**Background**
Home renovators, decorators and gardeners need a support for sawing, painting and laying out boards. We want a folding, height-adjustable sawhorse, sold in pairs through DIY stores. It lives in damp sheds and works outdoors among sawdust, paint and boots. It is not for standing on.

**Goals**
- Carry 200 kg per sawhorse, spread along the top or resting at its middle.
- Match the roller stands sold beside it, which adjust from 800 to 1300 mm, within 15 mm at both ends. Offer at least five heights, closer together near bench height.
- One person changes the height without tools, lifting no more than 50 N.
- Fully loaded at any height, take a push of 300 N across the top, or 100 N along it, without tipping or bending.
- Take a 100 N knock from a boot low down.
- Hold a 600 mm deep kitchen worktop between end stops that resist 50 N each. Wider sheets must also lie flat on the top.
- Fold without tools, and never fold by itself in use.

**Constraints**
- Open: at most 650 x 650 mm on the floor, and narrow enough overall for a 760 mm doorway.
- Folded: at most 200 mm deep, to hang on a wall.
- Mass: at most 6.5 kg, so that one person carries a pair.
- No loose parts to lose.
- Volume: 60,000 a year.
- Factory cost: at most 18 euros each, packed.

We make garden and workshop equipment. In house or with regular suppliers we have machining, wood and sheet cutting, press work, tube and wire forming, welding, die casting, extrusion, plastics moulding, painting, plating, fastener making and catalogue hardware.

# The design

**1. What the loads come to**
- 200 kg is 1960 N, so each side of the trestle carries 980 N and each foot 490 N.
- The worst sideways case is the top at 1300 mm. With feet 291 mm from the centre, the loaded trestle tips at 1960 × 291/1300 = 439 N, or 220 N a side. I size the frame for that push, not just for 300 N.

**2. Raise the bar, not the feet**
- Telescoping legs are the obvious alternative. At this splay of 19.2°, 500 mm of lift would widen the base by 2 × 500 × tan 19.2° = 347 mm, from 582 to 929 mm. Less splay would cure that, but would still leave four locks to set.
- So the A-frames stay fixed and the top bar rises on posts. The footprint is 582 x 582 mm at every height.
- One central post loses: the beam under it would take 1960 × 557/4 = 273 Nm, so the trestle would need a second beam as strong as its top. Two posts, 557 mm apart, stand in the A-frames themselves.

**3. Tube, mostly in one outside size**
- Aluminium would lighten the top bar, but that sees 222 MPa, above the yield of a common 6060 extrusion. A larger section would cure that, but I expect it to cost more.
- Posts are 25 x 25 x 1 mm S235 tube. The top bar has the same outside with a 2 mm wall.
- Legs have that outside too, in 6082-T6 aluminium with a 1.5 mm wall, and weigh 1.1 kg. In 1 mm steel they would weigh 2.2 kg and bring the trestle to 7.4 kg, 0.9 kg over the limit.
- Top bar: 1960 × 557/4 = 273 Nm over a section modulus of 1230 mm³ gives 222 MPa. S235 would leave 6%, so the bar is S355.
- Leg under even load: 490 N × 142 mm = 70 Nm at the spreader hole, or 70 MPa in bending.
- At the tipping push one front leg carries its whole side: 980 × 203 − 220 × 547 = 79 Nm at the latch hole, or 79 MPa. 6082-T6 yields at 250 MPa.

**4. Fitting 500 mm of travel above the floor**
- The leg pivots lie 696 mm up. At 800 mm the bar, its saddles and the guide's notch take 97 of the 104 mm above them.
- Each post is 757 mm long. At 800 mm it clears the floor by 16 mm; at 1300 mm it still reaches 18 mm below its lower guide.
- The upper guide is the notched flanges of the head plates. The lower is a hat-shaped strip 169 mm below. Total play is 0.8 mm.
- At the tipping push a post sees 220 × 584/707 = 182 MPa in bending, plus 10 MPa from the load.

**5. A pin, not a clamp**
- An M8 hand screw at 5 Nm presses with about 3.1 kN. Two faces at 0.15 friction hold 940 N, less than the 980 N needed.
- An 8 mm pin crosses both post walls in double shear. Bearing is 980/(2 × 8 × 1) = 61 MPa.
- Seven holes give 800, 850, 900, 1000, 1100, 1200 and 1300 mm.
- A lug on the pin passes a keyway in the inner plate only with the crank turned up 120°. Crank down, it is trapped. A chain keeps the pulled pin with the trestle.

**6. Stopping the head from rocking**
- The post passes between the legs, so each leg has its own pivot, 72 mm apart. Legs, spreader and head then form a four-bar linkage, and the head can rock.
- Fixing one leg to the head would stop it, but that leg would stay splayed and miss the 200 mm folded depth.
- A latch from each front leg drops over a bolt on the outer plate, 149 mm below the pivots. Its pull is 220 × (1300 × 255/291 − 696)/149 = 650 N.
- The latch's 9.5 x 2.5 mm bridge then sees 27 MPa of tension and 151 MPa of bending, 178 MPa in all.

**7. Spreaders that lock past straight**
- At full load a spreader pulls 490 × 255/324 = 386 N.
- Its knee is pressed 2.1° past straight, where a tab on one link lands in a notch of the other. An inward push on the legs then seats it harder, but the load's pull draws the knee back towards straight.
- Links are 18 x 2.5 mm strip. Pressing the knee with 100 N puts 50 × 126 = 6300 Nmm on the notched section, or 148 MPa.

**8. Thin tubes and tight screws**
- Rail screws at 7 Nm pull 5.8 kN. Each clamps through a 10 x 1.5 mm sleeve onto the leg's outer wall, so the hollow tube isn't squeezed.
- The sleeve presses that wall with 5800/40 = 145 MPa. 6060 aluminium yields at about 160 MPa and would leave 9%, so the legs are 6082.
- The latch pulls 8 mm outside the leg's wall, which bears 650 × (1 + 8/23.5)/(8 × 1.5) = 73 MPa at the hole.
- Two such screws 20 mm apart would slip at about 2 × 5800 × 0.15 × 10 = 17 Nm. A 100 N push along the bar asks about 25 × 737 = 18 Nm, if the hinges add no stiffness. Past the slip, the screws bear on their holes. That is too little, so the rails are 50 mm wide, with the screws 34 mm apart. This holds 2 × 5800 × 0.15 × 17 = 30 Nm, and still 20 Nm if the painted faces give only 0.1 friction.
- On the legs, spreaders and latches turn on 8 mm shoulders. Nut or clinch closes on the shoulder, not on the strip.
- The saddle's crown stands on the post's end. Its two M8 bolts carry none of the weight, so 5 Nm is enough.

**9. Stops that disappear**
- A finger at each end of the bar rises 22 mm, with 643 mm between the pair. A lip under the bar takes the push. Turned inward, the finger lies below the top face.

**Making 60,000 a year**
- Legs, posts and top bar: sawn and drilled in jigs. Legs are powder coated, the others zinc plated.
- Middle bar: 23 mm tube rolled from strip, welded to its guides, then plated.
- Head plates and saddles in 2 mm DC01; guides, stops, links and latches in S235: stamped. Holes keep clear of bends. The inner plate's pin hole is pierced after its boss is raised, which would otherwise pull it open.
- Rails: 1.5 mm S235, stamped with bend reliefs and flat ends.
- Pins: S235 rod, cropped, bent and drilled. Bushes and sleeves: sawn from S355 tube. All are zinc plated.
- Shoulder screws and rivets: cold headed C10C, threads rolled.
- Feet and bar plugs: moulded TPE with draft and crush ribs.
- Bought: standard screws, nuts and washers, spacers, spring pins, blind rivets, chains.

**Putting it together**
1. Weld saddles to the top bar and guides to the middle bar; plate both.
2. Rivet latches to front legs and links to each other. Press in the feet.
3. Bolt each pair of legs, on bushes, between its head plates. Add the spreader.
4. Join both A-frames with the middle bar, latch bolts at the front.
5. Fit the rails: screw, sleeve, washer, nut.
6. Set a blind rivet in each post as its upper stop, feed the posts up from below and pin them.
7. Rivet on the stops, plug the bar and bolt it to the posts. Hang the chains.

**Check against the brief**
- 200 kg: to be tested. By sums the bar is at 222 of 355 MPa and the legs at 70 of 250 MPa.
- Heights: met, 800 to 1300 mm in seven settings, 50 mm apart up to 900 mm and 100 mm above.
- Lift of 50 N: to be tested. Bar and posts weigh 2.3 kg, so 23 N plus guide friction. The pins need no tools, but the test must show that one person can hold the bar and set both.
- Push across: tipping met, 439 N against 300 N at the worst height. Bending to be tested; posts reach 192 and latches 178 of 235 MPa, legs 79 of 250 MPa.
- Push along: tipping met, 439 N again on the square base, against 100 N. Bending to be tested; the rail joints hold 20 to 30 Nm against 18 Nm.
- Boot knock: to be tested. The rail sees about 100 MPa.
- Worktop: met, 643 mm between stops. Wide sheets: to be tested, as a turned stop lies only 0.15 to 0.5 mm under the top face and has 0.15 mm of play on its rivet. If it stands proud, its heel must be trimmed. The stops' 50 N: to be tested.
- Folding without tools: met, latches and knees lift by hand. Staying open in use: missed with a boot on a knee, as below. Otherwise to be tested, above all just after unloading; if the knees don't drop back past straight, they need springs.
- Floor space: met, 582 mm at the feet and 609 mm over the latch bolts, of 650 mm.
- Doorway: met, 685 of 760 mm.
- Folded depth: met, about 178 of 200 mm, at the feet.
- Mass: met as drawn, 6.3 of 6.5 kg. Legs take 1.1, posts 1.1, bar 0.95, rails 0.9, head plates 0.7, middle bar 0.35 and the rest about 1.2 kg. This leaves 0.2 kg for deeper links and for metal over its nominal thickness, so the final trestle has to be weighed.
- No loose parts: met; pins are chained.
- Damp: to be tested, with 8 µm of zinc and 70 µm of powder. The leg holes matter most, where steel meets aluminium.
- Volume: not shown. The processes suit 60,000 a year, but cycle times have to be set against the capacity of each line.
- Cost: not costed; parts, coatings, assembly and packing have to be priced against the 18 euros. Steel for all but the legs, one outside size for legs, posts and top bar, and stamped heads serve it; aluminium legs work against it.

Trade-off I accept: guide play alone lets the bar rock about 3 mm either way at 1300 mm, and latch play adds to it. Aluminium legs also spring about twice as far as 1 mm steel ones: at the tipping push a front foot gives 79,000 × 576 × 734/(3 × 70,000 × 12,560) = 13 mm.

A knee pressed with more than about 160 N starts to bend its link. I don't accept that, as a boot resting there could upset a loaded trestle. This is missed: the links need a deeper strip, sized and tested for that case, at the cost of some mass. The boot's load has to be settled first. The tab, which already takes about 80 × 149/23 = 520 N at that point, has to be sized with the strip, and the joggle has to move away from the knee, or much deeper links would meet when folded.

Open point, not in the model below:
- Link depth, with its tab and joggle: it holds up release.

design.py (build123d, millimetres) builds the pieces and their assembly, and ends with product, the parts list, where each made piece names the folder of its shop programs. Its other words: bodies: what moves as one, the first standing still; joins: how the copies of a body hold; joints: a tree, each at 0 in the pose drawn; after: joints that move first; holds_by: the pair that keeps a setting, or hand, or load; lifted: off the floor for this move; stops: copies that meet at the end of a range; loops: pins that close a linkage; order: each copy with the way it comes from, and how far; show: about six seconds of the product at work; set: formed after fitting; slack: loose by nature, but captive; in_place: wound, tied or threaded where it sits; carries: the load of its use; yearly: how many are made in a year; spec: the ratings, loads, sizes and flows of such a product; turn: leaves its place by turning.

FILE: design.py
"""Folding sawhorse, 800 to 1300 high, for 200 kg."""
from math import acos, asin, atan2, cos, degrees, hypot, radians, sin, sqrt, tan

from build123d import *


# Overall
FOOTPRINT, HEIGHT = 582, 1000
TUBE, TUBE_R = 25, 2
WALL, LEG_WALL, BAR_WALL, BAR_R = 1, 1.5, 2, 3  # tube walls, and the top bar's corners
SHEET, CORNER_R = 2, 3
BEND_R, S235_R = 1.5, 2  # inside radii of bends; the second is for S235 strip
M5_HOLE, M6_HOLE, M8_HOLE = 5.5, 6.4, 8.4
AXLE, AXLE_HOLE = 8, 8.3  # pivots in the legs
PIVOT, PIVOT_HOLE = 6, 6.3  # the other pivots
FRAME_X = (FOOTPRINT - TUBE) / 2

# Legs; stations run down the leg from its pivot
PIVOT_Y, PIVOT_Z, LEG_TOP = 36, 696, 13
REACH = FOOTPRINT / 2 - PIVOT_Y
SPLAY = degrees(atan2(REACH, PIVOT_Z) - asin(TUBE / 2 / hypot(REACH, PIVOT_Z)))
SIN, COS = sin(radians(SPLAY)), cos(radians(SPLAY))
SOLE = 3  # of the foot plug
LEG_LENGTH = (PIVOT_Z - SOLE) / COS
LATCH_AT, LINK_AT, RAIL_AT, RAIL_PITCH = 158, 343, 576, 34
RAIL_HOLES = (-RAIL_PITCH / 2, RAIL_PITCH / 2)

# Lower rails: an angle with flat ends on the legs
RAIL_LENGTH, RAIL_WIDTH, RAIL_FLANGE, RAIL_T = FOOTPRINT, 50, 20, 1.5
FLANGE_LENGTH = FOOTPRINT - 2 * TUBE - 2
RELIEF_W, RELIEF_DEPTH = 3, 4.5  # bend relief at each end of the flange

# Head plates, about the pin hole; their notched flanges guide the post and cover the legs' tops
PLAY = 0.8  # post in its guides
HALF_GAP = (TUBE + PLAY) / 2
PLATE_FLANGE = HALF_GAP - 0.4
PLATE_W, PLATE_TOP, PLATE_SHORT = 106, 21, 18
PLATE_LONG, PLATE_FOOT_W, NOTCH_FLOOR = 169, 64, 16
TAPER = degrees(atan2((PLATE_W - PLATE_FOOT_W) / 2, PLATE_LONG - PLATE_SHORT))
BEAD_L, BEAD_W, BEAD_H, BEAD_DROP, BEAD_INSET = 116, 6, 2, 77, 12
BEAD_Y = PLATE_W / 2 - (BEAD_DROP - PLATE_SHORT) * tan(radians(TAPER)) - BEAD_INSET
RING_HOLE, RING_Y, RING_DROP = 4, 17, 11

# Bushes space the head plates and carry the legs
BUSH_WALL, BUSH_LENGTH = 0.8, 2 * HALF_GAP
# Sleeves clamp a leg's outer wall to the rail and end flush with its inner face
SLEEVE_D, SLEEVE_WALL, SLEEVE_LENGTH, SLEEVE_HOLE = 10, 1.5, TUBE - LEG_WALL, 10.3

# Middle bar and lower guides
MIDDLE, MIDDLE_DROP = 23, LATCH_AT * COS
MIDDLE_LENGTH = 2 * (FRAME_X - HALF_GAP - SHEET)
GUIDE_H, GUIDE_W, SCREW_Y = 26, 62, 24
DRAIN = 8  # drains the middle bar in the plating bath

# Top bar, saddles and posts
BAR_LENGTH, PLUG_CAP = 685, 2
BAR_Z = HEIGHT - TUBE / 2
SADDLE_H, SADDLE_W, SADDLE_GAP, SADDLE_R = 56, 25, TUBE + 0.2, 1
BOLTS = (19, 44)  # below the bar
# The saddle's crown stands on the post's end, whose chamfer clears the bends: the bolts carry none of the load
POST_LENGTH, POST_CHAMFER = 757, 0.7
POST_TOP = HEIGHT - TUBE - SHEET
PIN_D, PIN_HOLE = 8, 8.5
HEIGHTS = (800, 850, 900, 1000, 1100, 1200, 1300)
POST_HOLES = [POST_TOP - PIVOT_Z + h - HEIGHT for h in HEIGHTS]
RISE = HEIGHTS[-1] - HEIGHT + 2
FALL = HEIGHT - TUBE - SADDLE_H - PIVOT_Z - NOTCH_FLOOR
PIP_D, PIP_HOLE, PIP_HEAD = 4.8, 4.9, (9.5, 1.8)
PIP_AT = POST_TOP - (PIVOT_Z - MIDDLE_DROP - GUIDE_H / 2 - RISE - PIP_HEAD[0] / 2)

# Work stops, about their rivets
STOP_X, STOP_W, STOP_RISE = 643 / 2, 12, 22
STOP_BASE, STOP_HEEL_R = 18, 7  # behind the bar
LIP_FROM, LIP_TO, LIP_REACH = 16.5, 25.5, 10
STOP_SWING = 180 - 2 * degrees(atan2(TUBE / 2, LIP_FROM))

# Spreaders
STRIP, STRIP_T = 18, 2.5
LINK_Y, LINK_Z = PIVOT_Y + LINK_AT * SIN, PIVOT_Z - LINK_AT * COS
TAB_AT, TAB_H, TAB_REACH = 24, 7, 5.5
TAB_ROOT = TAB_AT - STRIP_T - S235_R - 1
LINK_NOTCH, NOTCH_DEPTH = (TAB_AT - 7, TAB_AT + 1), TAB_H + 0.9
JOGGLE_AT, JOGGLE = 26, 20  # from the knee, and degrees: the tab link steps behind the notch link
JOGGLE_RUN = STRIP_T / tan(radians(JOGGLE))
LINK_LEAN = 0.1
KNEE_LOCK = degrees((NOTCH_DEPTH - TAB_H) / TAB_AT)

# Latches; the bridge over the slot takes the pull
LATCH_Y, LATCH_Z = PIVOT_Y + LATCH_AT * SIN, PIVOT_Z - MIDDLE_DROP
LATCH_PITCH, LATCH_W, LATCH_NOSE, LATCH_BRIDGE, LATCH_SLOT = LATCH_Y - SCREW_Y, 20, 13, 9.5, AXLE_HOLE
SEAT_DROP, SLOT_SLANT = LATCH_BRIDGE + (AXLE - LATCH_W) / 2, 5  # the bolt's centre under the latch's middle line; degrees
LATCH_TILT, SEAT_AT = degrees(asin(SEAT_DROP / LATCH_PITCH)), sqrt(LATCH_PITCH ** 2 - SEAT_DROP ** 2)

# Shoulder screws and rivets: nut or clinch closes on the shoulder, never on the hollow leg or the moving strip
SPACER, WASHER, WAVE = 5, 1.6, 0.5
WAVE_GAP, END_PLAY = 0.9, 0.6  # room for a wave washer and beside a free strip; the powder coat takes up to 0.2 of each
ROUND_HEAD, HEX_HEAD, SOCKET = (12, 2.5), (10, 3.5), (4, 3)  # across, and high or deep
# Diameter and length of the shoulder, then of the thread or of the tail up to its clinch
LINK_SCREW = (AXLE, TUBE + SPACER + STRIP_T + END_PLAY), (6, 12)
LATCH_BOLT = (AXLE, 7.5), (5, 12)
LATCH_RIVET = (AXLE, TUBE + SPACER + WAVE_GAP + STRIP_T), (6, WASHER)
KNEE_RIVET = (PIVOT, WAVE_GAP + STRIP_T), (4, STRIP_T)
STOP_RIVET = (PIVOT, SHEET + WAVE_GAP), (4, BAR_WALL)
KNEE_HOLE, STOP_HOLE = 4.3, 4.1  # for the tails; the first is powder coated
CLINCH_D, CLINCH_H, TAIL_BORE = 1.6, 0.25, 0.6  # of a semi-tubular tail, in its diameters

# Locking pins with their rings and chains; they work in double shear
PIN_TIP = 4  # beyond the outer plate
PIN_NECK, PIN_TAIL, PIN_CRANK, PIN_R = 10, 30, 25, 16
PIN_SHANK = 2 * (HALF_GAP + SHEET) + PIN_TIP + PIN_NECK
PIN_EYE, EYE_FROM_END, PIN_CHAMFER = 3, 5, 1
# Keeper: crank up, the pin's lug passes a keyway in a boss of the inner plate; crank down, it is caught behind the boss
LUG_D, LUG_LENGTH, LUG_REACH = 2.5, 10, 6.3
BOSS_D, BOSS_H, KEYWAY_W, KEYWAY_REACH, KEYWAY_R = 20, 3, 3.2, 6.8, 1
PIN_TURN = 120  # from the hanging crank to the keyway
LUG_ROOM = BOSS_H + PLAY / 2
LUG_AT = PIN_TIP + SHEET + HALF_GAP + (TUBE + LUG_ROOM) / 2
RING_R, WIRE = 10.5, 1.2
CHAIN_LINKS, CHAIN_SAG, CHAIN_W, LINK_PLAY = 20, 68, 4.4, 0.1

# Feet and bar plugs, in 95 Shore A: eight ribs on a hollow spigot give 0.3 a side in the raw tube bore
PLUG_DEPTH, PLUG_WALL, RIB_W, RIB_PITCH, RIB_H, RIB_GRIP, DRAFT = 12, 1.2, 1.2, 11, 0.5, 0.6, 1

UP = (Align.CENTER, Align.CENTER, Align.MIN)


def tube_section(size=TUBE, wall=WALL, r=TUBE_R):
    with BuildSketch() as section:
        RectangleRounded(size, size, r)
        RectangleRounded(size - 2 * wall, size - 2 * wall, r - wall, mode=Mode.SUBTRACT)
    return section.sketch


def folded(*points, t=SHEET, r=BEND_R):
    """Section of a bent sheet, from the corners of its middle line."""
    with BuildSketch() as section:
        with BuildLine():
            FilletPolyline(*points, radius=r + t / 2)
        trace(line_width=t)
    return section.sketch


def leg_pivots(latch):
    return [0, LATCH_AT, LINK_AT] if latch else [0, LINK_AT]


def make_leg(latch):
    with BuildPart() as leg:
        extrude(Pos(Z=LEG_TOP) * tube_section(wall=LEG_WALL), -(LEG_TOP + LEG_LENGTH + TUBE))
        split(bisect_by=Plane(origin=(0, 0, -LEG_LENGTH), z_dir=(0, -SIN, COS)))
        with Locations(Plane.YZ), Locations([(0, -s) for s in leg_pivots(latch)]):
            Hole(AXLE_HOLE / 2)
        with Locations(Plane.XZ), Locations([(0, -RAIL_AT + s) for s in RAIL_HOLES]):
            Hole(M6_HOLE / 2)
        with Locations([Pos(0, TUBE / 2, -RAIL_AT + s) * Rot(X=-90) for s in RAIL_HOLES]):
            Hole(SLEEVE_HOLE / 2, 2 * LEG_WALL)
    return leg.part


def make_front_leg():
    return make_leg(latch=True)


def make_rear_leg():
    return make_leg(latch=False)


def make_bush():
    return make_washer(AXLE - 2 * BUSH_WALL, AXLE, BUSH_LENGTH)


def make_sleeve():
    return make_washer(SLEEVE_D - 2 * SLEEVE_WALL, SLEEVE_D, SLEEVE_LENGTH)


def make_post():
    with BuildPart() as post:
        extrude(tube_section(), -POST_LENGTH)
        with Locations([(side * (TUBE / 2 + WALL - POST_CHAMFER), 0) for side in (-1, 1)]):
            Box(sqrt(2) * WALL, TUBE, sqrt(2) * WALL, rotation=(0, 45, 0), mode=Mode.SUBTRACT)
        with Locations(Plane.YZ), Locations([(0, -s) for s in POST_HOLES]):
            Hole(PIN_HOLE / 2)
        with Locations(Plane.YZ), Locations([(0, SHEET - s) for s in BOLTS]):
            Hole(M8_HOLE / 2)
        with Locations(Pos(0, TUBE / 2, -PIP_AT) * Rot(X=-90)):
            Hole(PIP_HOLE / 2, 2 * WALL)
    return post.part


def make_top_bar():
    with BuildPart() as bar:
        extrude(Plane.YZ * tube_section(wall=BAR_WALL, r=BAR_R), BAR_LENGTH / 2 - PLUG_CAP, both=True)
        with Locations([Pos(x, TUBE / 2) * Rot(X=-90) for x in (-STOP_X, STOP_X)]):
            Hole(STOP_HOLE / 2, 2 * BAR_WALL)
    return bar.part


def make_middle_bar():
    with BuildPart() as bar:
        extrude(Plane.YZ * tube_section(MIDDLE), MIDDLE_LENGTH / 2, both=True)
    return bar.part


def make_rail():
    top = (RAIL_WIDTH - RAIL_T) / 2
    with BuildPart() as rail:
        section = folded((-RAIL_WIDTH / 2, -RAIL_T / 2), (top, -RAIL_T / 2), (top, RAIL_FLANGE - RAIL_T), t=RAIL_T)
        extrude(Plane.YZ * section, FLANGE_LENGTH / 2, both=True)
        with BuildSketch():
            Rectangle(RAIL_LENGTH, RAIL_WIDTH)
            Rectangle(FLANGE_LENGTH, RAIL_WIDTH, mode=Mode.SUBTRACT)
            with Locations([(side * (FLANGE_LENGTH + RELIEF_W) / 2, RAIL_WIDTH / 2) for side in (-1, 1)]):
                SlotOverall(2 * RELIEF_DEPTH, RELIEF_W, rotation=90, mode=Mode.SUBTRACT)
        extrude(amount=-RAIL_T)
        with GridLocations(2 * FRAME_X, RAIL_PITCH, 2, 2):
            Hole(M6_HOLE / 2)
    return rail.part


def make_saddle():
    x = (SADDLE_GAP + SHEET) / 2
    with BuildPart() as saddle:
        section = folded((-x, SADDLE_H), (-x, SHEET / 2), (x, SHEET / 2), (x, SADDLE_H), r=SADDLE_R)
        extrude(Plane.XZ * section, SADDLE_W / 2, both=True)
        fillet(saddle.edges().filter_by(Axis.X).group_by(Axis.Z)[-1], CORNER_R)
        with Locations(Plane.YZ), Locations([(0, s) for s in BOLTS]):
            Hole(M8_HOLE / 2)
    return saddle.part


def make_guide():
    x, z = HALF_GAP + SHEET / 2, 2 * HALF_GAP + SHEET / 2
    with BuildPart() as guide:
        section = folded((-GUIDE_W / 2, z), (-x, z), (-x, SHEET / 2), (x, SHEET / 2), (x, z), (GUIDE_W / 2, z), r=S235_R)
        extrude(Plane.XZ * section, GUIDE_H / 2, both=True)
        Hole(DRAIN / 2)
        with GridLocations(2 * SCREW_Y, 0, 2, 1):
            Hole(M5_HOLE / 2)
    return guide.part


def plate_outline(outer):
    """Corners down the right edge of a head plate."""
    return [(PLATE_W / 2, -PLATE_SHORT)] + [(PLATE_FOOT_W / 2, -PLATE_LONG)] * outer


def plate_holes(outer):
    """x, y and diameter of each hole."""
    pair = (SCREW_Y, -MIDDLE_DROP, M5_HOLE) if outer else (RING_Y, -RING_DROP, RING_HOLE)
    return [(side * x, y, d) for x, y, d in [(PIVOT_Y, 0, PIVOT_HOLE), pair] for side in (-1, 1)] + [(0, 0, PIN_HOLE)]


def beads():
    """The two stiffening beads along the outer plate's tapered edges, standing on z = 0."""
    with BuildPart() as pair:
        with BuildSketch():
            for side in (-1, 1):
                with Locations((side * BEAD_Y, -BEAD_DROP)):
                    SlotOverall(BEAD_L + 2 * BEAD_H, BEAD_W + 2 * BEAD_H, rotation=90 - side * TAPER)
        extrude(amount=BEAD_H, taper=45)
    return pair.part


def boss():
    """The inner plate's boss round the pin hole, standing on z = 0."""
    return Cone(BOSS_D / 2 + BOSS_H, BOSS_D / 2, BOSS_H, align=UP, mode=Mode.PRIVATE)


def make_plate(outer):
    relief = beads() if outer else boss()
    right, top = plate_outline(outer)[::-1] + [(PLATE_W / 2, PLATE_TOP)], PLATE_TOP - SHEET / 2
    with BuildPart() as plate:
        section = folded((-PLATE_LONG, SHEET / 2), (top, SHEET / 2), (top, -PLATE_FLANGE))
        extrude(Plane.YZ * section, PLATE_W / 2, both=True)
        with BuildSketch() as outline:
            Polygon(*right, *[(-x, y) for x, y in right[::-1]], align=None)
            fillet(outline.vertices().filter_by_position(Axis.Y, -PLATE_LONG, 0), CORNER_R)
            with Locations((0, NOTCH_FLOOR + TUBE / 2)):
                RectangleRounded(2 * HALF_GAP, TUBE, SHEET / 2, mode=Mode.SUBTRACT)
        extrude(amount=TUBE, both=True, mode=Mode.INTERSECT)
        add(Pos(Z=SHEET) * relief)
        add(relief, mode=Mode.SUBTRACT)
        for x, y, d in plate_holes(outer):
            with Locations((x, y)):
                Hole(d / 2)
        if not outer:
            with BuildSketch(), Locations(Rot(Z=PIN_TURN) * Pos(Y=-KEYWAY_REACH / 2)):
                RectangleRounded(KEYWAY_W, KEYWAY_REACH, KEYWAY_R)
            extrude(amount=BOSS_H + SHEET, mode=Mode.SUBTRACT)
    return plate.part


def make_outer_plate():
    return make_plate(outer=True)


def make_inner_plate():
    return make_plate(outer=False)


def make_tab_link():
    """Rear half of a spreader; a tab beyond the knee lands in the notch link."""
    x, z = STRIP_T / 2 - TAB_AT, STRIP_T / 2
    with BuildPart() as link:
        section = folded((x, TAB_REACH), (x, -z), (JOGGLE_AT, -z), (JOGGLE_AT + JOGGLE_RUN, z), (LINK_Y + STRIP, z), t=STRIP_T, r=S235_R)
        extrude(Plane.XZ * section, STRIP, both=True)
        with BuildSketch() as outline:
            with Locations((-TAB_ROOT, 0)):
                Rectangle(TAB_ROOT + LINK_Y, STRIP, align=(Align.MIN, Align.CENTER))
            fillet(outline.vertices().group_by(Axis.X)[0].sort_by(Axis.Y)[0], STRIP / 2)
            with Locations((LINK_Y, 0)):
                Circle(STRIP / 2)
            with Locations((0, STRIP / 2)):
                Rectangle(TAB_AT + 1, TAB_H, align=Align.MAX)
        extrude(amount=STRIP, both=True, mode=Mode.INTERSECT)
        Hole(KNEE_HOLE / 2)
        with Locations((LINK_Y, 0)):
            Hole(AXLE_HOLE / 2)
    return link.part


def make_notch_link():
    with BuildPart() as link:
        with BuildSketch():
            SlotCenterPoint((-LINK_Y / 2, 0), (0, 0), STRIP)
            with Locations((-sum(LINK_NOTCH) / 2, STRIP / 2)):
                RectangleRounded(LINK_NOTCH[1] - LINK_NOTCH[0], 2 * NOTCH_DEPTH, STRIP_T / 2, mode=Mode.SUBTRACT)
        extrude(amount=STRIP_T)
        Hole(PIVOT_HOLE / 2)
        with Locations((-LINK_Y, 0)):
            Hole(AXLE_HOLE / 2)
    return link.part


def make_latch():
    """The slot drops over the latch bolt's shoulder; it follows the latch's swing, so that a pull can't lift it."""
    with BuildPart() as latch:
        with BuildSketch() as outline:
            Rectangle(SEAT_AT + LATCH_NOSE, LATCH_W, align=(Align.MIN, Align.CENTER))
            with Locations(Pos(SEAT_AT, -SEAT_DROP) * Rot(Z=-SLOT_SLANT) * Pos(Y=(AXLE - LATCH_W) / 2)):
                SlotOverall(LATCH_W, LATCH_SLOT, rotation=90, mode=Mode.SUBTRACT)
            fillet([v for v in outline.vertices() if v.X > 0 and abs(v.Y) > LATCH_W / 3], SHEET)
            Circle(LATCH_W / 2)
        extrude(amount=STRIP_T)
        Hole(AXLE_HOLE / 2)
    return latch.part


def headed(*steps, head=ROUND_HEAD):
    """A round head on z = 0 and, under it, a shank in steps of diameter and length."""
    with BuildPart() as piece:
        Cylinder(head[0] / 2, head[1], align=UP)
        fillet(piece.edges().sort_by(Axis.Z)[-1], head[1] / 2)
        for d, length in steps:
            with BuildSketch(piece.faces().sort_by(Axis.Z)[0]):
                Circle(d / 2)
            extrude(amount=length)
    return piece.part


def make_link_screw():
    with BuildPart() as screw:
        add(headed(*LINK_SCREW))
        with BuildSketch(Plane.XY.offset(ROUND_HEAD[1])):
            RegularPolygon(SOCKET[0] / 2, 6, major_radius=False)
        extrude(amount=-SOCKET[1], mode=Mode.SUBTRACT)
    return screw.part


def make_latch_bolt():
    (d, shoulder), (thread, length) = LATCH_BOLT
    with BuildPart() as bolt:
        add(make_bolt(thread, shoulder + length, *HEX_HEAD))
        with Locations((0, 0, -shoulder)):
            Cylinder(d / 2, shoulder, align=UP)
    return bolt.part


def make_rivet(*steps, head=ROUND_HEAD):
    """A rivet as set: its hollow tail is rolled over."""
    d = steps[-1][0]
    with BuildPart() as rivet:
        add(headed(*steps, (CLINCH_D * d, CLINCH_H * d), head=head))
        tail = rivet.faces().sort_by(Axis.Z)[0]
        fillet(tail.edges(), CLINCH_H * d / 2)
        with Locations(Plane(tail)):
            Hole(TAIL_BORE * d / 2, CLINCH_H * d)
    return rivet.part


def make_latch_rivet():
    return make_rivet(*LATCH_RIVET)


def make_knee_rivet():
    return make_rivet(*KNEE_RIVET)


def make_right_stop():
    """An upright finger; the lip under the bar takes the push of the work."""
    with BuildPart() as stop:
        with BuildSketch() as outline:
            with Locations(((STOP_W - LIP_TO) / 2, 0)):
                Rectangle(STOP_W + LIP_TO, STOP_BASE)
            fillet(outline.vertices().group_by(Axis.X)[-1].sort_by(Axis.Y)[0], STOP_HEEL_R)
            fillet(outline.vertices().group_by(Axis.X)[0].sort_by(Axis.Y)[-1], CORNER_R)
            with Locations((STOP_W / 2, (TUBE / 2 + STOP_RISE) / 2)):
                SlotOverall(TUBE / 2 + STOP_RISE, STOP_W, rotation=90)
        extrude(amount=SHEET)
        y = -(TUBE + SHEET) / 2
        section = folded((-STOP_BASE / 2, SHEET / 2), (y, SHEET / 2), (y, LIP_REACH), r=S235_R)
        extrude(Plane.YZ.offset(-LIP_TO) * section, LIP_TO - LIP_FROM, dir=(1, 0, 0))
        Hole(PIVOT_HOLE / 2)
    return stop.part


def make_left_stop():
    return mirror(make_right_stop(), Plane.YZ)


def pin_tail(back):
    """The point on the pin's axis so far from its cranked end; the pin's tip is the origin."""
    a, run = radians(PIN_CRANK), PIN_TAIL - back
    return Vector(PIN_SHANK + PIN_R * sin(a) + run * cos(a), 0, -PIN_R * (1 - cos(a)) - run * sin(a))


def make_pin():
    with BuildPart() as pin:
        with BuildLine():
            Line((0, 0), (PIN_SHANK, 0))
            TangentArc((PIN_SHANK, 0), pin_tail(PIN_TAIL), tangent=(1, 0))
            Line(pin_tail(PIN_TAIL), pin_tail(0))
        with BuildSketch(Plane.YZ):
            Circle(PIN_D / 2)
        sweep()
        chamfer([face.edge() for face in pin.faces().filter_by(GeomType.PLANE)], PIN_CHAMFER)
        with Locations(Pos(pin_tail(EYE_FROM_END)) * Rot(X=90)):
            Hole(PIN_EYE / 2)
        with Locations((LUG_AT, 0)):
            Hole(LUG_D / 2)
    return pin.part


def plug_seat(slant):
    return Plane.XY.rotated((slant, 0, 0))

def make_plug(bore, corner, slant, cap):
    """A tube plug whose cap lies under a tube end that is cut at this slant."""
    seat, low = plug_seat(slant), TUBE / 2 * tan(radians(slant))
    body, height = bore - 2 * RIB_H, PLUG_DEPTH + low
    with BuildPart() as rib:
        with BuildSketch(Plane.XZ):
            Trapezoid(RIB_W, height - 1, 90 - DRAFT, align=(Align.CENTER, Align.MIN))
        extrude(amount=(bore + RIB_GRIP) / 2, both=True)
        chamfer(rib.edges().filter_by(Axis.X).group_by(Axis.Z)[-1], 2 * RIB_H)
    with BuildPart() as plug:
        with BuildSketch(Plane.XY.offset(-low)):
            RectangleRounded(body, body, CORNER_R)
        extrude(amount=height, taper=DRAFT)
        with PolarLocations(RIB_PITCH / 2, 4), Locations((0, 0, -low)):
            add(rib.part)
        with BuildSketch(Plane.XY.offset(height - low)):
            RectangleRounded(body - 2 * PLUG_WALL, body - 2 * PLUG_WALL, CORNER_R - PLUG_WALL)
        extrude(amount=-height, taper=DRAFT, mode=Mode.SUBTRACT)
        split(bisect_by=seat)
        with BuildPart():
            with BuildSketch(Plane.XY.offset(low)):
                RectangleRounded(TUBE, TUBE, corner)
            extrude(amount=-TUBE, taper=DRAFT)
            split(bisect_by=seat, keep=Keep.BOTTOM)
            split(bisect_by=seat.offset(-cap))
        fillet(plug.faces().sort_by_distance((0, 0, 0))[0].edges(), PLUG_WALL / 2)
    return plug.part


def make_foot():
    return make_plug(TUBE - 2 * LEG_WALL, TUBE_R, SPLAY, SOLE)


def make_bar_plug():
    return make_plug(TUBE - 2 * BAR_WALL, BAR_R, 0, PLUG_CAP)

# Bought parts
def make_nut(d, flats, height, collar=0):
    with BuildPart() as nut:
        with BuildSketch():
            RegularPolygon(flats / 2, 6, major_radius=False)
        extrude(amount=height)
        if collar:
            Cylinder(0.45 * flats, height + collar, align=UP)
        Hole(d / 2)
    return nut.part


def make_bolt(d, length, flats, head):
    with BuildPart() as bolt:
        with BuildSketch():
            RegularPolygon(flats / 2, 6, major_radius=False)
        extrude(amount=head)
        with Locations((0, 0, -length)):
            Cylinder(d / 2, length, align=UP)
    return bolt.part


def make_screw(d, length, across, head):
    with BuildPart() as screw:
        Cylinder(across / 2, head, align=UP)
        fillet(screw.edges().sort_by(Axis.Z)[-1], head / 2)
        with Locations((0, 0, -length)):
            Cylinder(d / 2, length, align=UP)
        with Locations((0, 0, head)), PolarLocations(0, 2, angular_range=180):
            Box(d, d / 5, head, mode=Mode.SUBTRACT)
    return screw.part


def make_washer(bore, across, thickness):
    with BuildPart() as washer:
        Cylinder(across / 2, thickness, align=UP)
        Hole(bore / 2)
    return washer.part


def make_ring():
    with BuildPart() as ring:
        Torus(RING_R, WIRE / 2)
    return ring.part


def ring_drop(hole, span):
    """How far a ring's centre hangs under the axis of a hole of this length."""
    return Vector(0, 0, (hole - WIRE - LINK_PLAY) / 2 + sqrt(RING_R ** 2 - span ** 2 / 4))


# Ring centres, from the middle of the inner plate's pin hole, x along the pin
PIN_START = -(2 * HALF_GAP + 1.5 * SHEET + PIN_TIP)
PLATE_RING = Vector(0, RING_Y, -RING_DROP) - ring_drop(RING_HOLE, SHEET)
PIN_RING = pin_tail(EYE_FROM_END) + Vector(PIN_START, 0, 0) - ring_drop(PIN_EYE, PIN_D)


def chain_joints():
    """Where the links bear on each other, in a loop that hangs from one ring to the other."""
    start, end = [centre - Vector(0, 0, RING_R - WIRE / 2 - LINK_PLAY) for centre in (PLATE_RING, PIN_RING)]
    loop = Bezier(start, start - (0, 0, CHAIN_SAG), end - (0, 0, CHAIN_SAG), end)
    return [loop @ (k / CHAIN_LINKS) for k in range(CHAIN_LINKS + 1)]


def make_chain(half):
    """One hanging half of the chain, in oval links."""
    joints, links = chain_joints(), []
    across = (joints[-1] - joints[0]).cross(Vector(0, 0, 1))
    for k in range(half * CHAIN_LINKS // 2, (half + 1) * CHAIN_LINKS // 2):
        a, b = joints[k:k + 2]
        oval = SlotOverall((b - a).length + WIRE + 2 * LINK_PLAY, CHAIN_W).wire()
        with BuildPart() as link:
            with BuildSketch(oval ^ 0):
                Circle(WIRE / 2)
            sweep(path=oval)
        links.append(Plane((a + b) / 2, b - a, across).location * Rot(X=90 * (k + 1)) * link.part.solid())
    return Part(links)


# Places
SIDES = (1, -1)  # right, then left
ENDS = (-1, 1)  # front, then rear
OUTSIDE = FOOTPRINT / 2
PLATE_X = FRAME_X + HALF_GAP + SHEET
INNER_X = FRAME_X - HALF_GAP - SHEET
INSIDE = OUTSIDE - TUBE
SHOULDER_X = INSIDE - END_PLAY / 2
LINK_X = OUTSIDE + SPACER
LATCH_X = LINK_X + WAVE_GAP
KNEE_Z = LINK_Z + LINK_Y * sin(radians(LINK_LEAN))
SADDLE_X = SADDLE_GAP / 2 + SHEET
STOP_Y = TUBE / 2 + WAVE_GAP + SHEET


def outward(side, x, y, z):
    """A place on the right (1) or left (-1) frame: its z points outward and its y up."""
    return Plane((side * x, y, z), (0, side, 0), (side, 0, 0)).location


def inward(side, x, y, z):
    return outward(side, x, y, z) * Rot(Y=180)


def flat(side, x, y, z):
    """Place of a strip that lies from x outward, facing the same way on both frames."""
    return outward(1, side * (x + STRIP_T / 2) - STRIP_T / 2, y, z)


def on_leg(side, end, station=0):
    """A place on a leg's axis: its z points up the leg and its -y away from the post."""
    return Pos(side * FRAME_X, end * PIVOT_Y, PIVOT_Z) * Rot(0, 0, 90 + 90 * end) * Rot(X=-SPLAY) * Pos(Z=-station)


def on_head(side):
    """The inner plate's pin hole, x pointing to the other frame."""
    return Pos(side * (INNER_X + SHEET / 2), 0, PIVOT_Z) * Rot(0, 0, 90 + 90 * side)


CORNERS = [(side, end) for end in ENDS for side in SIDES]
RAIL_SEATS = [on_leg(side, end, RAIL_AT + s) for side, end in CORNERS for s in RAIL_HOLES]
KNEES = [flat(side, LINK_X, 0, KNEE_Z) for side in SIDES]
BOLT_SEATS = [(side, HEIGHT - TUBE - s) for side in SIDES for s in BOLTS]

if __name__ == "__main__":
    front_leg, rear_leg, foot, rail = make_front_leg(), make_rear_leg(), make_foot(), make_rail()
    outer_plate, inner_plate, guide, saddle = make_outer_plate(), make_inner_plate(), make_guide(), make_saddle()
    post, bush, sleeve, bar_plug = make_post(), make_bush(), make_sleeve(), make_bar_plug()
    pin, lug, ring = make_pin(), make_washer(LUG_D - 1, LUG_D, LUG_LENGTH), make_ring()
    plate_chain, pin_chain = make_chain(0), make_chain(1)
    tab_link, notch_link, latch = make_tab_link(), make_notch_link(), make_latch()
    link_screw, latch_bolt, latch_rivet, knee_rivet = make_link_screw(), make_latch_bolt(), make_latch_rivet(), make_knee_rivet()
    stop_rivet, pip = make_rivet(*STOP_RIVET), make_rivet((PIP_D, WALL), head=PIP_HEAD)
    saddle_bolt, pivot_bolt = make_bolt(8, 45, 13, 5.3), make_bolt(6, 40, 10, 4)
    rail_screw, guide_screw = make_screw(6, 35, 12, 4.6), make_screw(5, 12, 9.5, 3.7)
    saddle_nut, rail_nut = make_nut(8, 13, 6.8, 2.4), make_nut(6, 10, 5.2)
    lock_nut, guide_nut = make_nut(6, 10, 5.2, 1.8), make_nut(5, 8, 4.7, 1.5)
    saddle_washer, washer, spacer = make_washer(8.4, 16, WASHER), make_washer(6.4, 12, WASHER), make_washer(8.4, 15, SPACER)
    latch_wave, wave_washer = make_washer(8.4, 16, WAVE), make_washer(6.4, 12, WAVE)
    assembly = Compound(children=[
        *[outward(s, FRAME_X + HALF_GAP, 0, PIVOT_Z) * outer_plate for s in SIDES],  # Outer plate
        *[inward(s, FRAME_X - HALF_GAP, 0, PIVOT_Z) * inner_plate for s in SIDES],  # Inner plate
        Pos(Z=LATCH_Z) * make_middle_bar(),  # Middle bar-1
        *[outward(s, INNER_X, 0, LATCH_Z) * guide for s in SIDES],  # Guide
        *[outward(s, PLATE_X, SCREW_Y, LATCH_Z) * guide_screw for s in SIDES],  # Guide screw
        *[outward(s, PLATE_X + LATCH_BOLT[0][1], -SCREW_Y, LATCH_Z) * latch_bolt for s in SIDES],  # Latch bolt
        *[inward(s, PLATE_X - 2 * SHEET, e * SCREW_Y, LATCH_Z) * guide_nut for s, e in CORNERS],  # Guide nut
        *[on_leg(s, -1) * front_leg for s in SIDES],  # Front leg
        *[on_leg(s, 1) * rear_leg for s in SIDES],  # Rear leg
        *[on_leg(s, e, LEG_LENGTH) * foot for s, e in CORNERS],  # Foot
        *[outward(s, FRAME_X - HALF_GAP, e * PIVOT_Y, PIVOT_Z) * bush for s, e in CORNERS],  # Bush
        *[outward(s, PLATE_X, e * PIVOT_Y, PIVOT_Z) * pivot_bolt for s, e in CORNERS],  # Pivot bolt
        *[inward(s, INNER_X, e * PIVOT_Y, PIVOT_Z) * lock_nut for s, e in CORNERS],  # Pivot nut
        *[on_leg(0, e, RAIL_AT) * Pos(Y=-TUBE / 2) * Rot(0, 0, 180) * Rot(X=90) * rail for e in ENDS],  # Rail
        *[seat * Pos(Y=-TUBE / 2 - RAIL_T) * Rot(X=90) * rail_screw for seat in RAIL_SEATS],  # Rail screw
        *[seat * Pos(Y=LEG_WALL - TUBE / 2) * Rot(X=-90) * sleeve for seat in RAIL_SEATS],  # Sleeve
        *[seat * Pos(Y=TUBE / 2) * Rot(X=-90) * washer for seat in RAIL_SEATS],  # Rail washer
        *[seat * Pos(Y=TUBE / 2 + WASHER) * Rot(X=-90) * rail_nut for seat in RAIL_SEATS],  # Rail nut
        *[knee * Rot(Z=-LINK_LEAN) * tab_link for knee in KNEES],  # Tab link
        *[knee * Rot(Z=LINK_LEAN) * notch_link for knee in KNEES],  # Notch link
        *[knee * Pos(Z=STRIP_T) * wave_washer for knee in KNEES],  # Knee washer
        *[knee * Pos(Z=STRIP_T + WAVE_GAP) * knee_rivet for knee in KNEES],  # Knee rivet
        *[outward(s, OUTSIDE, e * LINK_Y, LINK_Z) * spacer for s, e in CORNERS],  # Spacer
        *[outward(s, LINK_X + STRIP_T + END_PLAY / 2, e * LINK_Y, LINK_Z) * link_screw for s, e in CORNERS],  # Link screw
        *[inward(s, SHOULDER_X, e * LINK_Y, LINK_Z) * washer for s, e in CORNERS],  # Link washer
        *[inward(s, SHOULDER_X - WASHER, e * LINK_Y, LINK_Z) * lock_nut for s, e in CORNERS],  # Link nut
        *[flat(s, LATCH_X, -LATCH_Y, LATCH_Z) * Rot(Z=LATCH_TILT) * latch for s in SIDES],  # Latch
        *[outward(s, OUTSIDE, -LATCH_Y, LATCH_Z) * spacer for s in SIDES],  # Spacer
        *[outward(s, LATCH_X - WAVE, -LATCH_Y, LATCH_Z) * latch_wave for s in SIDES],  # Latch washer
        *[outward(s, LATCH_X + STRIP_T, -LATCH_Y, LATCH_Z) * latch_rivet for s in SIDES],  # Latch rivet
        *[inward(s, INSIDE, -LATCH_Y, LATCH_Z) * washer for s in SIDES],  # Rivet washer
        Pos(Z=BAR_Z) * make_top_bar(),  # Top bar-1
        *[inward(s, BAR_LENGTH / 2 - PLUG_CAP, 0, BAR_Z) * bar_plug for s in SIDES],  # Bar plug
        *[Pos(s * FRAME_X, 0, HEIGHT - TUBE) * Rot(X=180) * saddle for s in SIDES],  # Saddle
        *[Pos(s * FRAME_X, 0, POST_TOP) * post for s in SIDES],  # Post
        *[Pos(s * FRAME_X, TUBE / 2, POST_TOP - PIP_AT) * Rot(X=-90) * pip for s in SIDES],  # Post rivet
        *[outward(s, FRAME_X + SADDLE_X + WASHER, 0, z) * saddle_bolt for s, z in BOLT_SEATS],  # Saddle bolt
        *[outward(s, FRAME_X + SADDLE_X, 0, z) * saddle_washer for s, z in BOLT_SEATS],  # Saddle washer
        *[inward(s, FRAME_X - SADDLE_X, 0, z) * saddle_washer for s, z in BOLT_SEATS],  # Saddle washer
        *[inward(s, FRAME_X - SADDLE_X - WASHER, 0, z) * saddle_nut for s, z in BOLT_SEATS],  # Saddle nut
        Pos(STOP_X, STOP_Y, BAR_Z) * Rot(X=90) * make_right_stop(),  # Right stop-1
        Pos(-STOP_X, STOP_Y, BAR_Z) * Rot(X=90) * make_left_stop(),  # Left stop-1
        *[Pos(s * STOP_X, STOP_Y - SHEET, BAR_Z) * Rot(X=90) * wave_washer for s in SIDES],  # Wave washer
        *[Pos(s * STOP_X, STOP_Y, BAR_Z) * Rot(X=-90) * stop_rivet for s in SIDES],  # Stop rivet
        *[on_head(s) * Pos(X=PIN_START) * pin for s in SIDES],  # Pin
        *[on_head(s) * Pos(PIN_START + LUG_AT, 0, -LUG_REACH) * lug for s in SIDES],  # Pin lug
        *[on_head(s) * Pos(PLATE_RING) * Rot(X=90) * ring for s in SIDES],  # Ring
        *[on_head(s) * Pos(PIN_RING) * Rot(Y=90) * ring for s in SIDES],  # Ring
        *[on_head(s) * plate_chain for s in SIDES],  # Plate chain
        *[on_head(s) * pin_chain for s in SIDES],  # Pin chain
    ])

ZINC, BLACK = "zinc steel", "black paint"
MADE = [
    ("steel DC01", ZINC, ["Outer plate", "Inner plate", "Saddle"]),
    ("mild steel S235", ZINC, ["Post", "Middle bar", "Guide", "Pin", "Right stop", "Left stop"]),
    ("structural steel S355", ZINC, ["Top bar", "Bush", "Sleeve"]),
    ("aluminium 6082", BLACK, ["Front leg", "Rear leg"]),
    ("mild steel S235", BLACK, ["Rail", "Tab link", "Notch link", "Latch"]),
    ("cold-heading steel C10C", ZINC, ["Link screw", "Latch bolt", "Latch rivet", "Knee rivet"]),
    ("TPE", "black plastic", ["Foot", "Bar plug"]),
]
# Rail nuts are tightened to 7 Nm on their sleeves, pivot and link nuts to 5 Nm, M5 nuts to 3 Nm
BOUGHT = {
    "Saddle bolt": "ISO4017 M8x45", "Saddle washer": "ISO7089 M8", "Saddle nut": "ISO7040 M8",
    "Pivot bolt": "ISO4017 M6x40", "Pivot nut": "ISO7040 M6", "Link nut": "ISO7040 M6",
    "Rail screw": "ISO7045 M6x35", "Rail nut": "ISO4032 M6", "Guide screw": "ISO7045 M5x12", "Guide nut": "ISO7040 M5",
    "Rail washer": "ISO7089 M6", "Link washer": "ISO7089 M6", "Rivet washer": "ISO7089 M6",
    "Wave washer": "DIN137 M6", "Knee washer": "DIN137 M6", "Latch washer": "DIN137 M8",
}


def thread(shoulder, end, pitch):
    """The rolled thread of a shoulder screw; it stops a pitch short of the shoulder."""
    return {"male": True, "d": end[0], "pitch": pitch, "from": [0, 0, -shoulder[1] - pitch], "to": [0, 0, -shoulder[1] - end[1]]}


HEADED = {"Link screw": {"threads": [thread(*LINK_SCREW, 1)]}, "Latch bolt": {"threads": [thread(*LATCH_BOLT, 0.8)]},
          "Latch rivet": {"set": True}, "Knee rivet": {"set": True}}


def copies(name, *numbers):
    return [f"{name}-{n}" for n in numbers]


def each(numbers, *steps):
    """Steps of assembly for each of these copies; a step is a piece's name and the way it comes from."""
    return [{"put": [f"{name}-{n}"], "from": way, "travel": 60} for name, way in steps for n in numbers]


def leg_way(end, y, z):
    return list((on_leg(0, end) * Pos(0, y, z)).position - on_leg(0, end).position)


def on_chain(side, joint):
    return list((on_head(side) * Pos(chain_joints()[joint])).position)


def a_frame(n, side):
    """Steps that build the right (1) or left (2) A-frame; its rivets are set at the bench."""
    out, inner, both = [side, 0, 0], [-side, 0, 0], (n, n + 2)
    return [
        {"put": [f"Outer plate-{n}"]},
        {"group": f"latch leg {n}", "steps": [
            {"put": [f"Latch rivet-{n}"]}, *each([n], ("Latch", inner), ("Latch washer", inner)), *each([n + 4], ("Spacer", inner)),
            *each([n], ("Front leg", inner), ("Rivet washer", inner))]},
        {"put": [f"@latch leg {n}"], "from": [0, -1, 0], "travel": 100},
        *each([n], ("Foot", leg_way(-1, 0, -1)), ("Rear leg", inner)), *each([n + 2], ("Foot", leg_way(1, 0, -1))),
        *each(both, ("Bush", inner)), *each([n], ("Inner plate", inner)),
        *each(both, ("Pivot bolt", out), ("Pivot nut", inner)),
        {"group": f"spreader {n}", "steps": [
            {"put": [f"Tab link-{n}"]}, *each([n], *[(name, [1, 0, 0]) for name in ("Notch link", "Knee washer", "Knee rivet")])]},
        *each(both, ("Spacer", out)),
        {"put": [f"@spreader {n}"], "from": out, "travel": 60},
        *each(both, ("Link screw", out), ("Link washer", inner), ("Link nut", inner)),
    ]


def leg_body(legs, first):
    rail_fixings = range(2 * first - 1, 2 * first + 3)
    return [*copies(legs, 1, 2), f"Rail-{(first + 1) // 2}",
            *[c for name in ("Foot", "Spacer", "Link screw", "Link washer", "Link nut") for c in copies(name, first, first + 1)],
            *[c for name in ("Rail screw", "Sleeve", "Rail washer", "Rail nut") for c in copies(name, *rail_fixings)]]


def pins_at(turn, pull):
    return {"right pin.turn": turn, "right pin.slide": pull, "left pin.turn": turn, "left pin.slide": pull}


# Folded, each leg meets the corner of a guide's flange
FOLD_STOP = (PIVOT_Y - GUIDE_W / 2, MIDDLE_DROP - GUIDE_H / 2)
FOLD = SPLAY - degrees(asin(TUBE / 2 / hypot(*FOLD_STOP)) - atan2(*FOLD_STOP))
KNEE_FOLD = 2 * degrees(acos((PIVOT_Y + LINK_AT * sin(radians(SPLAY - FOLD))) / LINK_Y))
LATCH_LIFT, LATCH_SWING = 70, 360 - degrees(asin((LATCH_W + AXLE) / 2 / LATCH_PITCH)) - LATCH_TILT
PIN_PULL = PIN_TIP + SHEET + 2 * HALF_GAP  # until it clears the post
HANDS = [(1, 1, "right"), (2, -1, "left")]
UNLATCHED = {"right latch": LATCH_LIFT, "left latch": LATCH_LIFT}
KEPT, TURNED, UNPINNED = pins_at(0, 0), pins_at(PIN_TURN, 0), pins_at(PIN_TURN, PIN_PULL)

product = {
    "name": "Folding height-adjustable sawhorse",
    "yearly": 60000,
    "pieces": {
        **{name: {"folder": name.lower().replace(" ", "_"), "material": material, "finish": finish, **HEADED.get(name, {})}
           for material, finish, names in MADE for name in names},
        **{name: {"bought": size, "finish": ZINC} for name, size in BOUGHT.items()},
        "Spacer": {"bought": "round spacer 8.4 x 15 x 5", "material": "mild steel S235", "finish": ZINC},
        "Pin lug": {"bought": "ISO 8752 spring pin 2.5 x 10", "material": "stainless spring steel 301", "finish": "stainless steel"},
        # Blind rivets are set from outside the tube
        "Post rivet": {"bought": "ISO 15979 blind rivet 4.8 x 6", "material": "cold-heading steel C10C", "finish": ZINC, "set": True},
        "Stop rivet": {"bought": "shouldered blind rivet 4 x 6, shoulder 6 x 2.9", "material": "cold-heading steel C10C",
                       "finish": ZINC, "set": True},
        **dict.fromkeys(["Ring", "Plate chain", "Pin chain"],
                        {"bought": "tether chain 1.2 x 120 with two 22 mm split rings", "material": "mild steel S235", "finish": ZINC}),
    },
    "bodies": {
        "frame": ["Middle bar-1"],
        "front legs": [*leg_body("Front leg", 1), *copies("Spacer", 5, 6),
                       *[c for name in ("Latch rivet", "Latch washer", "Rivet washer") for c in copies(name, 1, 2)]],
        "rear legs": leg_body("Rear leg", 3),
        "top": ["Top bar-1", *copies("Saddle washer", *range(1, 9)),
                *[c for name in ("Post", "Post rivet", "Saddle", "Bar plug", "Stop rivet", "Wave washer") for c in copies(name, 1, 2)],
                *[c for name in ("Saddle bolt", "Saddle nut") for c in copies(name, 1, 2, 3, 4)]],
        **{f"{hand} tab link": [f"Tab link-{n}", f"Knee rivet-{n}", f"Knee washer-{n}"] for n, _, hand in HANDS},
        **{f"{hand} notch link": [f"Notch link-{n}"] for n, _, hand in HANDS},
        **{f"{hand} latch": [f"Latch-{n}"] for n, _, hand in HANDS},
        **{f"{hand} stop": [f"{hand.title()} stop-1"] for _, _, hand in HANDS},
        **{f"{hand} pin": [f"Pin-{n}", f"Pin lug-{n}", f"Ring-{n + 2}"] for n, _, hand in HANDS},
        **{f"{hand} {half} chain": [f"{half.title()} chain-{n}"] for n, _, hand in HANDS for half in ("plate", "pin")},
    },
    "joins": [
        # MIG welds, made before plating
        *[[f"Guide-{n}", "Middle bar-1", "weld"] for n in (1, 2)],
        *[[f"Saddle-{n}", "Top bar-1", "weld"] for n in (1, 2)],
        *[[f"Bar plug-{n}", "Top bar-1", "press"] for n in (1, 2)],
        *[[f"Foot-{n}", f"Front leg-{n}", "press"] for n in (1, 2)],
        *[[f"Foot-{n + 2}", f"Rear leg-{n}", "press"] for n in (1, 2)],
        *[[f"Pin lug-{n}", f"Pin-{n}", "press"] for n in (1, 2)],
        *[[f"{rivet}-{n}", f"{under}-{n}", "stake"] for n in (1, 2)
          for rivet, under in (("Knee rivet", "Tab link"), ("Latch rivet", "Rivet washer"), ("Post rivet", "Post"))],
        *[[f"Stop rivet-{n}", "Top bar-1", "stake"] for n in (1, 2)],
        *[[f"Ring-{n}", f"Inner plate-{n}", "linked"] for n in (1, 2)],
        *[[f"Ring-{n + 2}", f"Pin-{n}", "linked"] for n in (1, 2)],
    ],

    "joints": [
        {"name": "height", "type": "slide", "on": "frame", "moves": "top", "at": [FRAME_X, 0, PIVOT_Z], "axis": [0, 0, 1],
         "range": [-FALL, RISE], "after": {f"{hand} pin.slide": PIN_PULL for _, _, hand in HANDS}, "holds_by": ["Pin-1", "Post-1"]},
        # Both knees are lifted by hand and both pairs of legs fold together; open, they end at the taut spreaders
        {"name": "front legs", "type": "hinge", "on": "frame", "moves": "front legs", "at": [0, -PIVOT_Y, PIVOT_Z], "axis": [1, 0, 0],
         "range": [0, FOLD], "after": {**UNLATCHED, "rear legs": 0}, "lifted": True,
         "holds_by": ["Latch-1", "Latch bolt-1"]},
        {"name": "rear legs", "type": "hinge", "on": "frame", "moves": "rear legs", "at": [0, PIVOT_Y, PIVOT_Z], "axis": [-1, 0, 0],
         "range": [0, FOLD], "after": {"front legs": 0}, "lifted": True, "holds_by": ["Tab link-1", "Notch link-1"]},
        *[joint for n, side, hand in HANDS for joint in (
            {"name": f"{hand} link", "type": "hinge", "on": "rear legs", "moves": f"{hand} tab link",
             "at": [side * LINK_X, LINK_Y, LINK_Z], "axis": [-1, 0, 0], "range": [-KNEE_LOCK / 2, KNEE_FOLD / 2 - FOLD]},
            {"name": f"{hand} knee", "type": "hinge", "on": f"{hand} tab link", "moves": f"{hand} notch link",
             "at": [side * LINK_X, 0, KNEE_Z], "axis": [1, 0, 0], "range": [-KNEE_LOCK, KNEE_FOLD],
             "holds_by": [f"Knee washer-{n}", f"Notch link-{n}"]},
            {"name": f"{hand} latch", "type": "hinge", "on": "front legs", "moves": f"{hand} latch",
             "at": [side * LATCH_X, -LATCH_Y, LATCH_Z], "axis": [1, 0, 0], "range": [0, LATCH_SWING],
             "holds_by": [f"Latch washer-{n}", f"Latch-{n}"]},
            {"name": f"{hand} stop", "type": "hinge", "on": "top", "moves": f"{hand} stop",
             "at": [side * STOP_X, STOP_Y, BAR_Z], "axis": [0, -side, 0], "range": [0, STOP_SWING],
             "holds_by": [f"Wave washer-{n}", f"{hand.title()} stop-1"]},
            # 5 mm past this range the pin leaves the boss and hangs captive on its chain
            {"name": f"{hand} pin", "type": "turn-slide", "on": "frame", "moves": f"{hand} pin", "at": [side * FRAME_X, 0, PIVOT_Z],
             "axis": [-side, 0, 0], "range": {"turn": [0, PIN_TURN], "slide": [0, PIN_PULL]},
             "after": {f"{hand} pin.turn": PIN_TURN, f"{hand} pin.slide": 0}},
            {"name": f"{hand} plate chain", "type": "ball", "on": "frame", "moves": f"{hand} plate chain",
             "at": on_chain(side, 0), "axis": [0, 0, 1], "slack": True},
            {"name": f"{hand} pin chain", "type": "ball", "on": f"{hand} pin", "moves": f"{hand} pin chain",
             "at": on_chain(side, CHAIN_LINKS), "axis": [0, 0, 1], "slack": True},
        )],
    ],
    "loops": [{"between": [f"{hand} notch link", "front legs"], "at": [side * LINK_X, -LINK_Y, LINK_Z], "axis": [1, 0, 0]}
              for _, side, hand in HANDS]
    + [{"between": [f"{hand} pin chain", f"{hand} plate chain"], "type": "ball",
        "at": on_chain(side, CHAIN_LINKS // 2), "axis": [0, 0, 1]} for _, side, hand in HANDS],
    "stops": [
        {"joint": "height", "at": -FALL, "between": ["Saddle-1", "Outer plate-1"]},
        {"joint": "height", "at": RISE, "between": ["Post rivet-1", "Guide-1"]},
        *[{"joint": f"{hand} knee", "at": -KNEE_LOCK, "between": [f"Tab link-{n}", f"Notch link-{n}"]} for n, _, hand in HANDS],
        {"joint": "front legs", "at": FOLD, "between": ["Front leg-1", "Guide-1"]},
        {"joint": "rear legs", "at": FOLD, "between": ["Rear leg-1", "Guide-1"]},
        *[{"joint": f"{hand} latch", "at": 0, "between": [f"Latch-{n}", f"Latch bolt-{n}"]} for n, _, hand in HANDS],
        *[{"joint": f"{hand} stop", "at": at, "between": [f"{hand.title()} stop-1", "Top bar-1"]}
          for _, _, hand in HANDS for at in (0, STOP_SWING)],
    ],

    "order": [
        {"put": ["Middle bar-1"]},
        *[step for n, side, _ in HANDS for step in each([n], ("Guide", [side, 0, 0]))],
        *[step for n, side, hand in HANDS for step in (
            {"group": f"{hand} frame", "steps": a_frame(n, side)},
            {"put": [f"@{hand} frame"], "from": [side, 0, 0], "travel": 60},
            *each([n], ("Latch bolt", [side, 0, 0]), ("Guide screw", [side, 0, 0])), *each([n, n + 2], ("Guide nut", [-side, 0, 0])))],
        *[step for n, end in enumerate(ENDS) for step in (
            *each([n + 1], ("Rail", leg_way(end, -1, 0))),
            *each(range(4 * n + 1, 4 * n + 5), ("Rail screw", leg_way(end, -1, 0)),
                  *[(name, leg_way(end, 1, 0)) for name in ("Sleeve", "Rail washer", "Rail nut")]))],
        # The posts go up through the guides, and come out that way once the bar is unbolted
        *[step for n, side, hand in HANDS for step in (
            {"group": f"{hand} post", "steps": [{"put": [f"Post-{n}"]}, *each([n], ("Post rivet", [0, 1, 0]))]},
            {"put": [f"@{hand} post"], "from": [0, 0, -1], "travel": 640},
            {"group": f"{hand} pin", "steps": [{"put": [f"Pin-{n}"]}, *each([n], ("Pin lug", [0, 0, -1]))]},
            {"put": [f"@{hand} pin"], "turn": {"at": [0, 0, PIVOT_Z], "axis": [-side, 0, 0], "angle": PIN_TURN},
             "from": [-side, 0, 0], "travel": 60})],
        {"group": "bar", "steps": [
            {"put": ["Top bar-1"]}, *each([1, 2], ("Saddle", [0, 0, -1]), ("Wave washer", [0, 1, 0])),
            *each([1], ("Right stop", [0, 1, 0]), ("Left stop", [0, 1, 0])), *each([1, 2], ("Stop rivet", [0, 1, 0])),
            *[step for n, side, _ in HANDS for step in each([n], ("Bar plug", [side, 0, 0]))]]},
        {"put": ["@bar"], "from": [0, 0, 1], "travel": 80},
        *[step for n, (side, _) in enumerate(BOLT_SEATS, 1) for step in (
            *each([n], ("Saddle washer", [side, 0, 0]), ("Saddle bolt", [side, 0, 0])),
            *each([n + 4], ("Saddle washer", [-side, 0, 0])), *each([n], ("Saddle nut", [-side, 0, 0])))],
        *[{"put": [*copies("Ring", n, n + 2), f"Plate chain-{n}", f"Pin chain-{n}"], "in_place": "opened"} for n in (1, 2)],
    ],
    "show": [
        {"move": TURNED, "seconds": 0.4},
        {"move": UNPINNED, "seconds": 0.3},
        {"move": {"height": HEIGHTS[-1] - HEIGHT}, "seconds": 1},
        {"move": TURNED, "seconds": 0.3},
        {"move": KEPT, "seconds": 0.3},
        {"move": {"right stop": 90, "left stop": 90, **TURNED}, "seconds": 0.4},
        {"move": UNPINNED, "seconds": 0.3},
        {"move": {"height": HEIGHTS[0] - HEIGHT}, "seconds": 1},
        {"move": TURNED, "seconds": 0.3},
        {"move": {**KEPT, **UNLATCHED}, "seconds": 0.5},
        {"move": {"front legs": FOLD, "rear legs": FOLD}, "seconds": 1},
        {"move": {"front legs": 0, "rear legs": 0}, "seconds": 1},
        {"move": dict.fromkeys(UNLATCHED, 0), "seconds": 0.4},
    ],
    "carries": [{"on": ["Top bar-1"], "newtons": 1960}],
    "spec": {"size": [BAR_LENGTH, FOOTPRINT, HEIGHT + STOP_RISE], "grams": 6300},
}
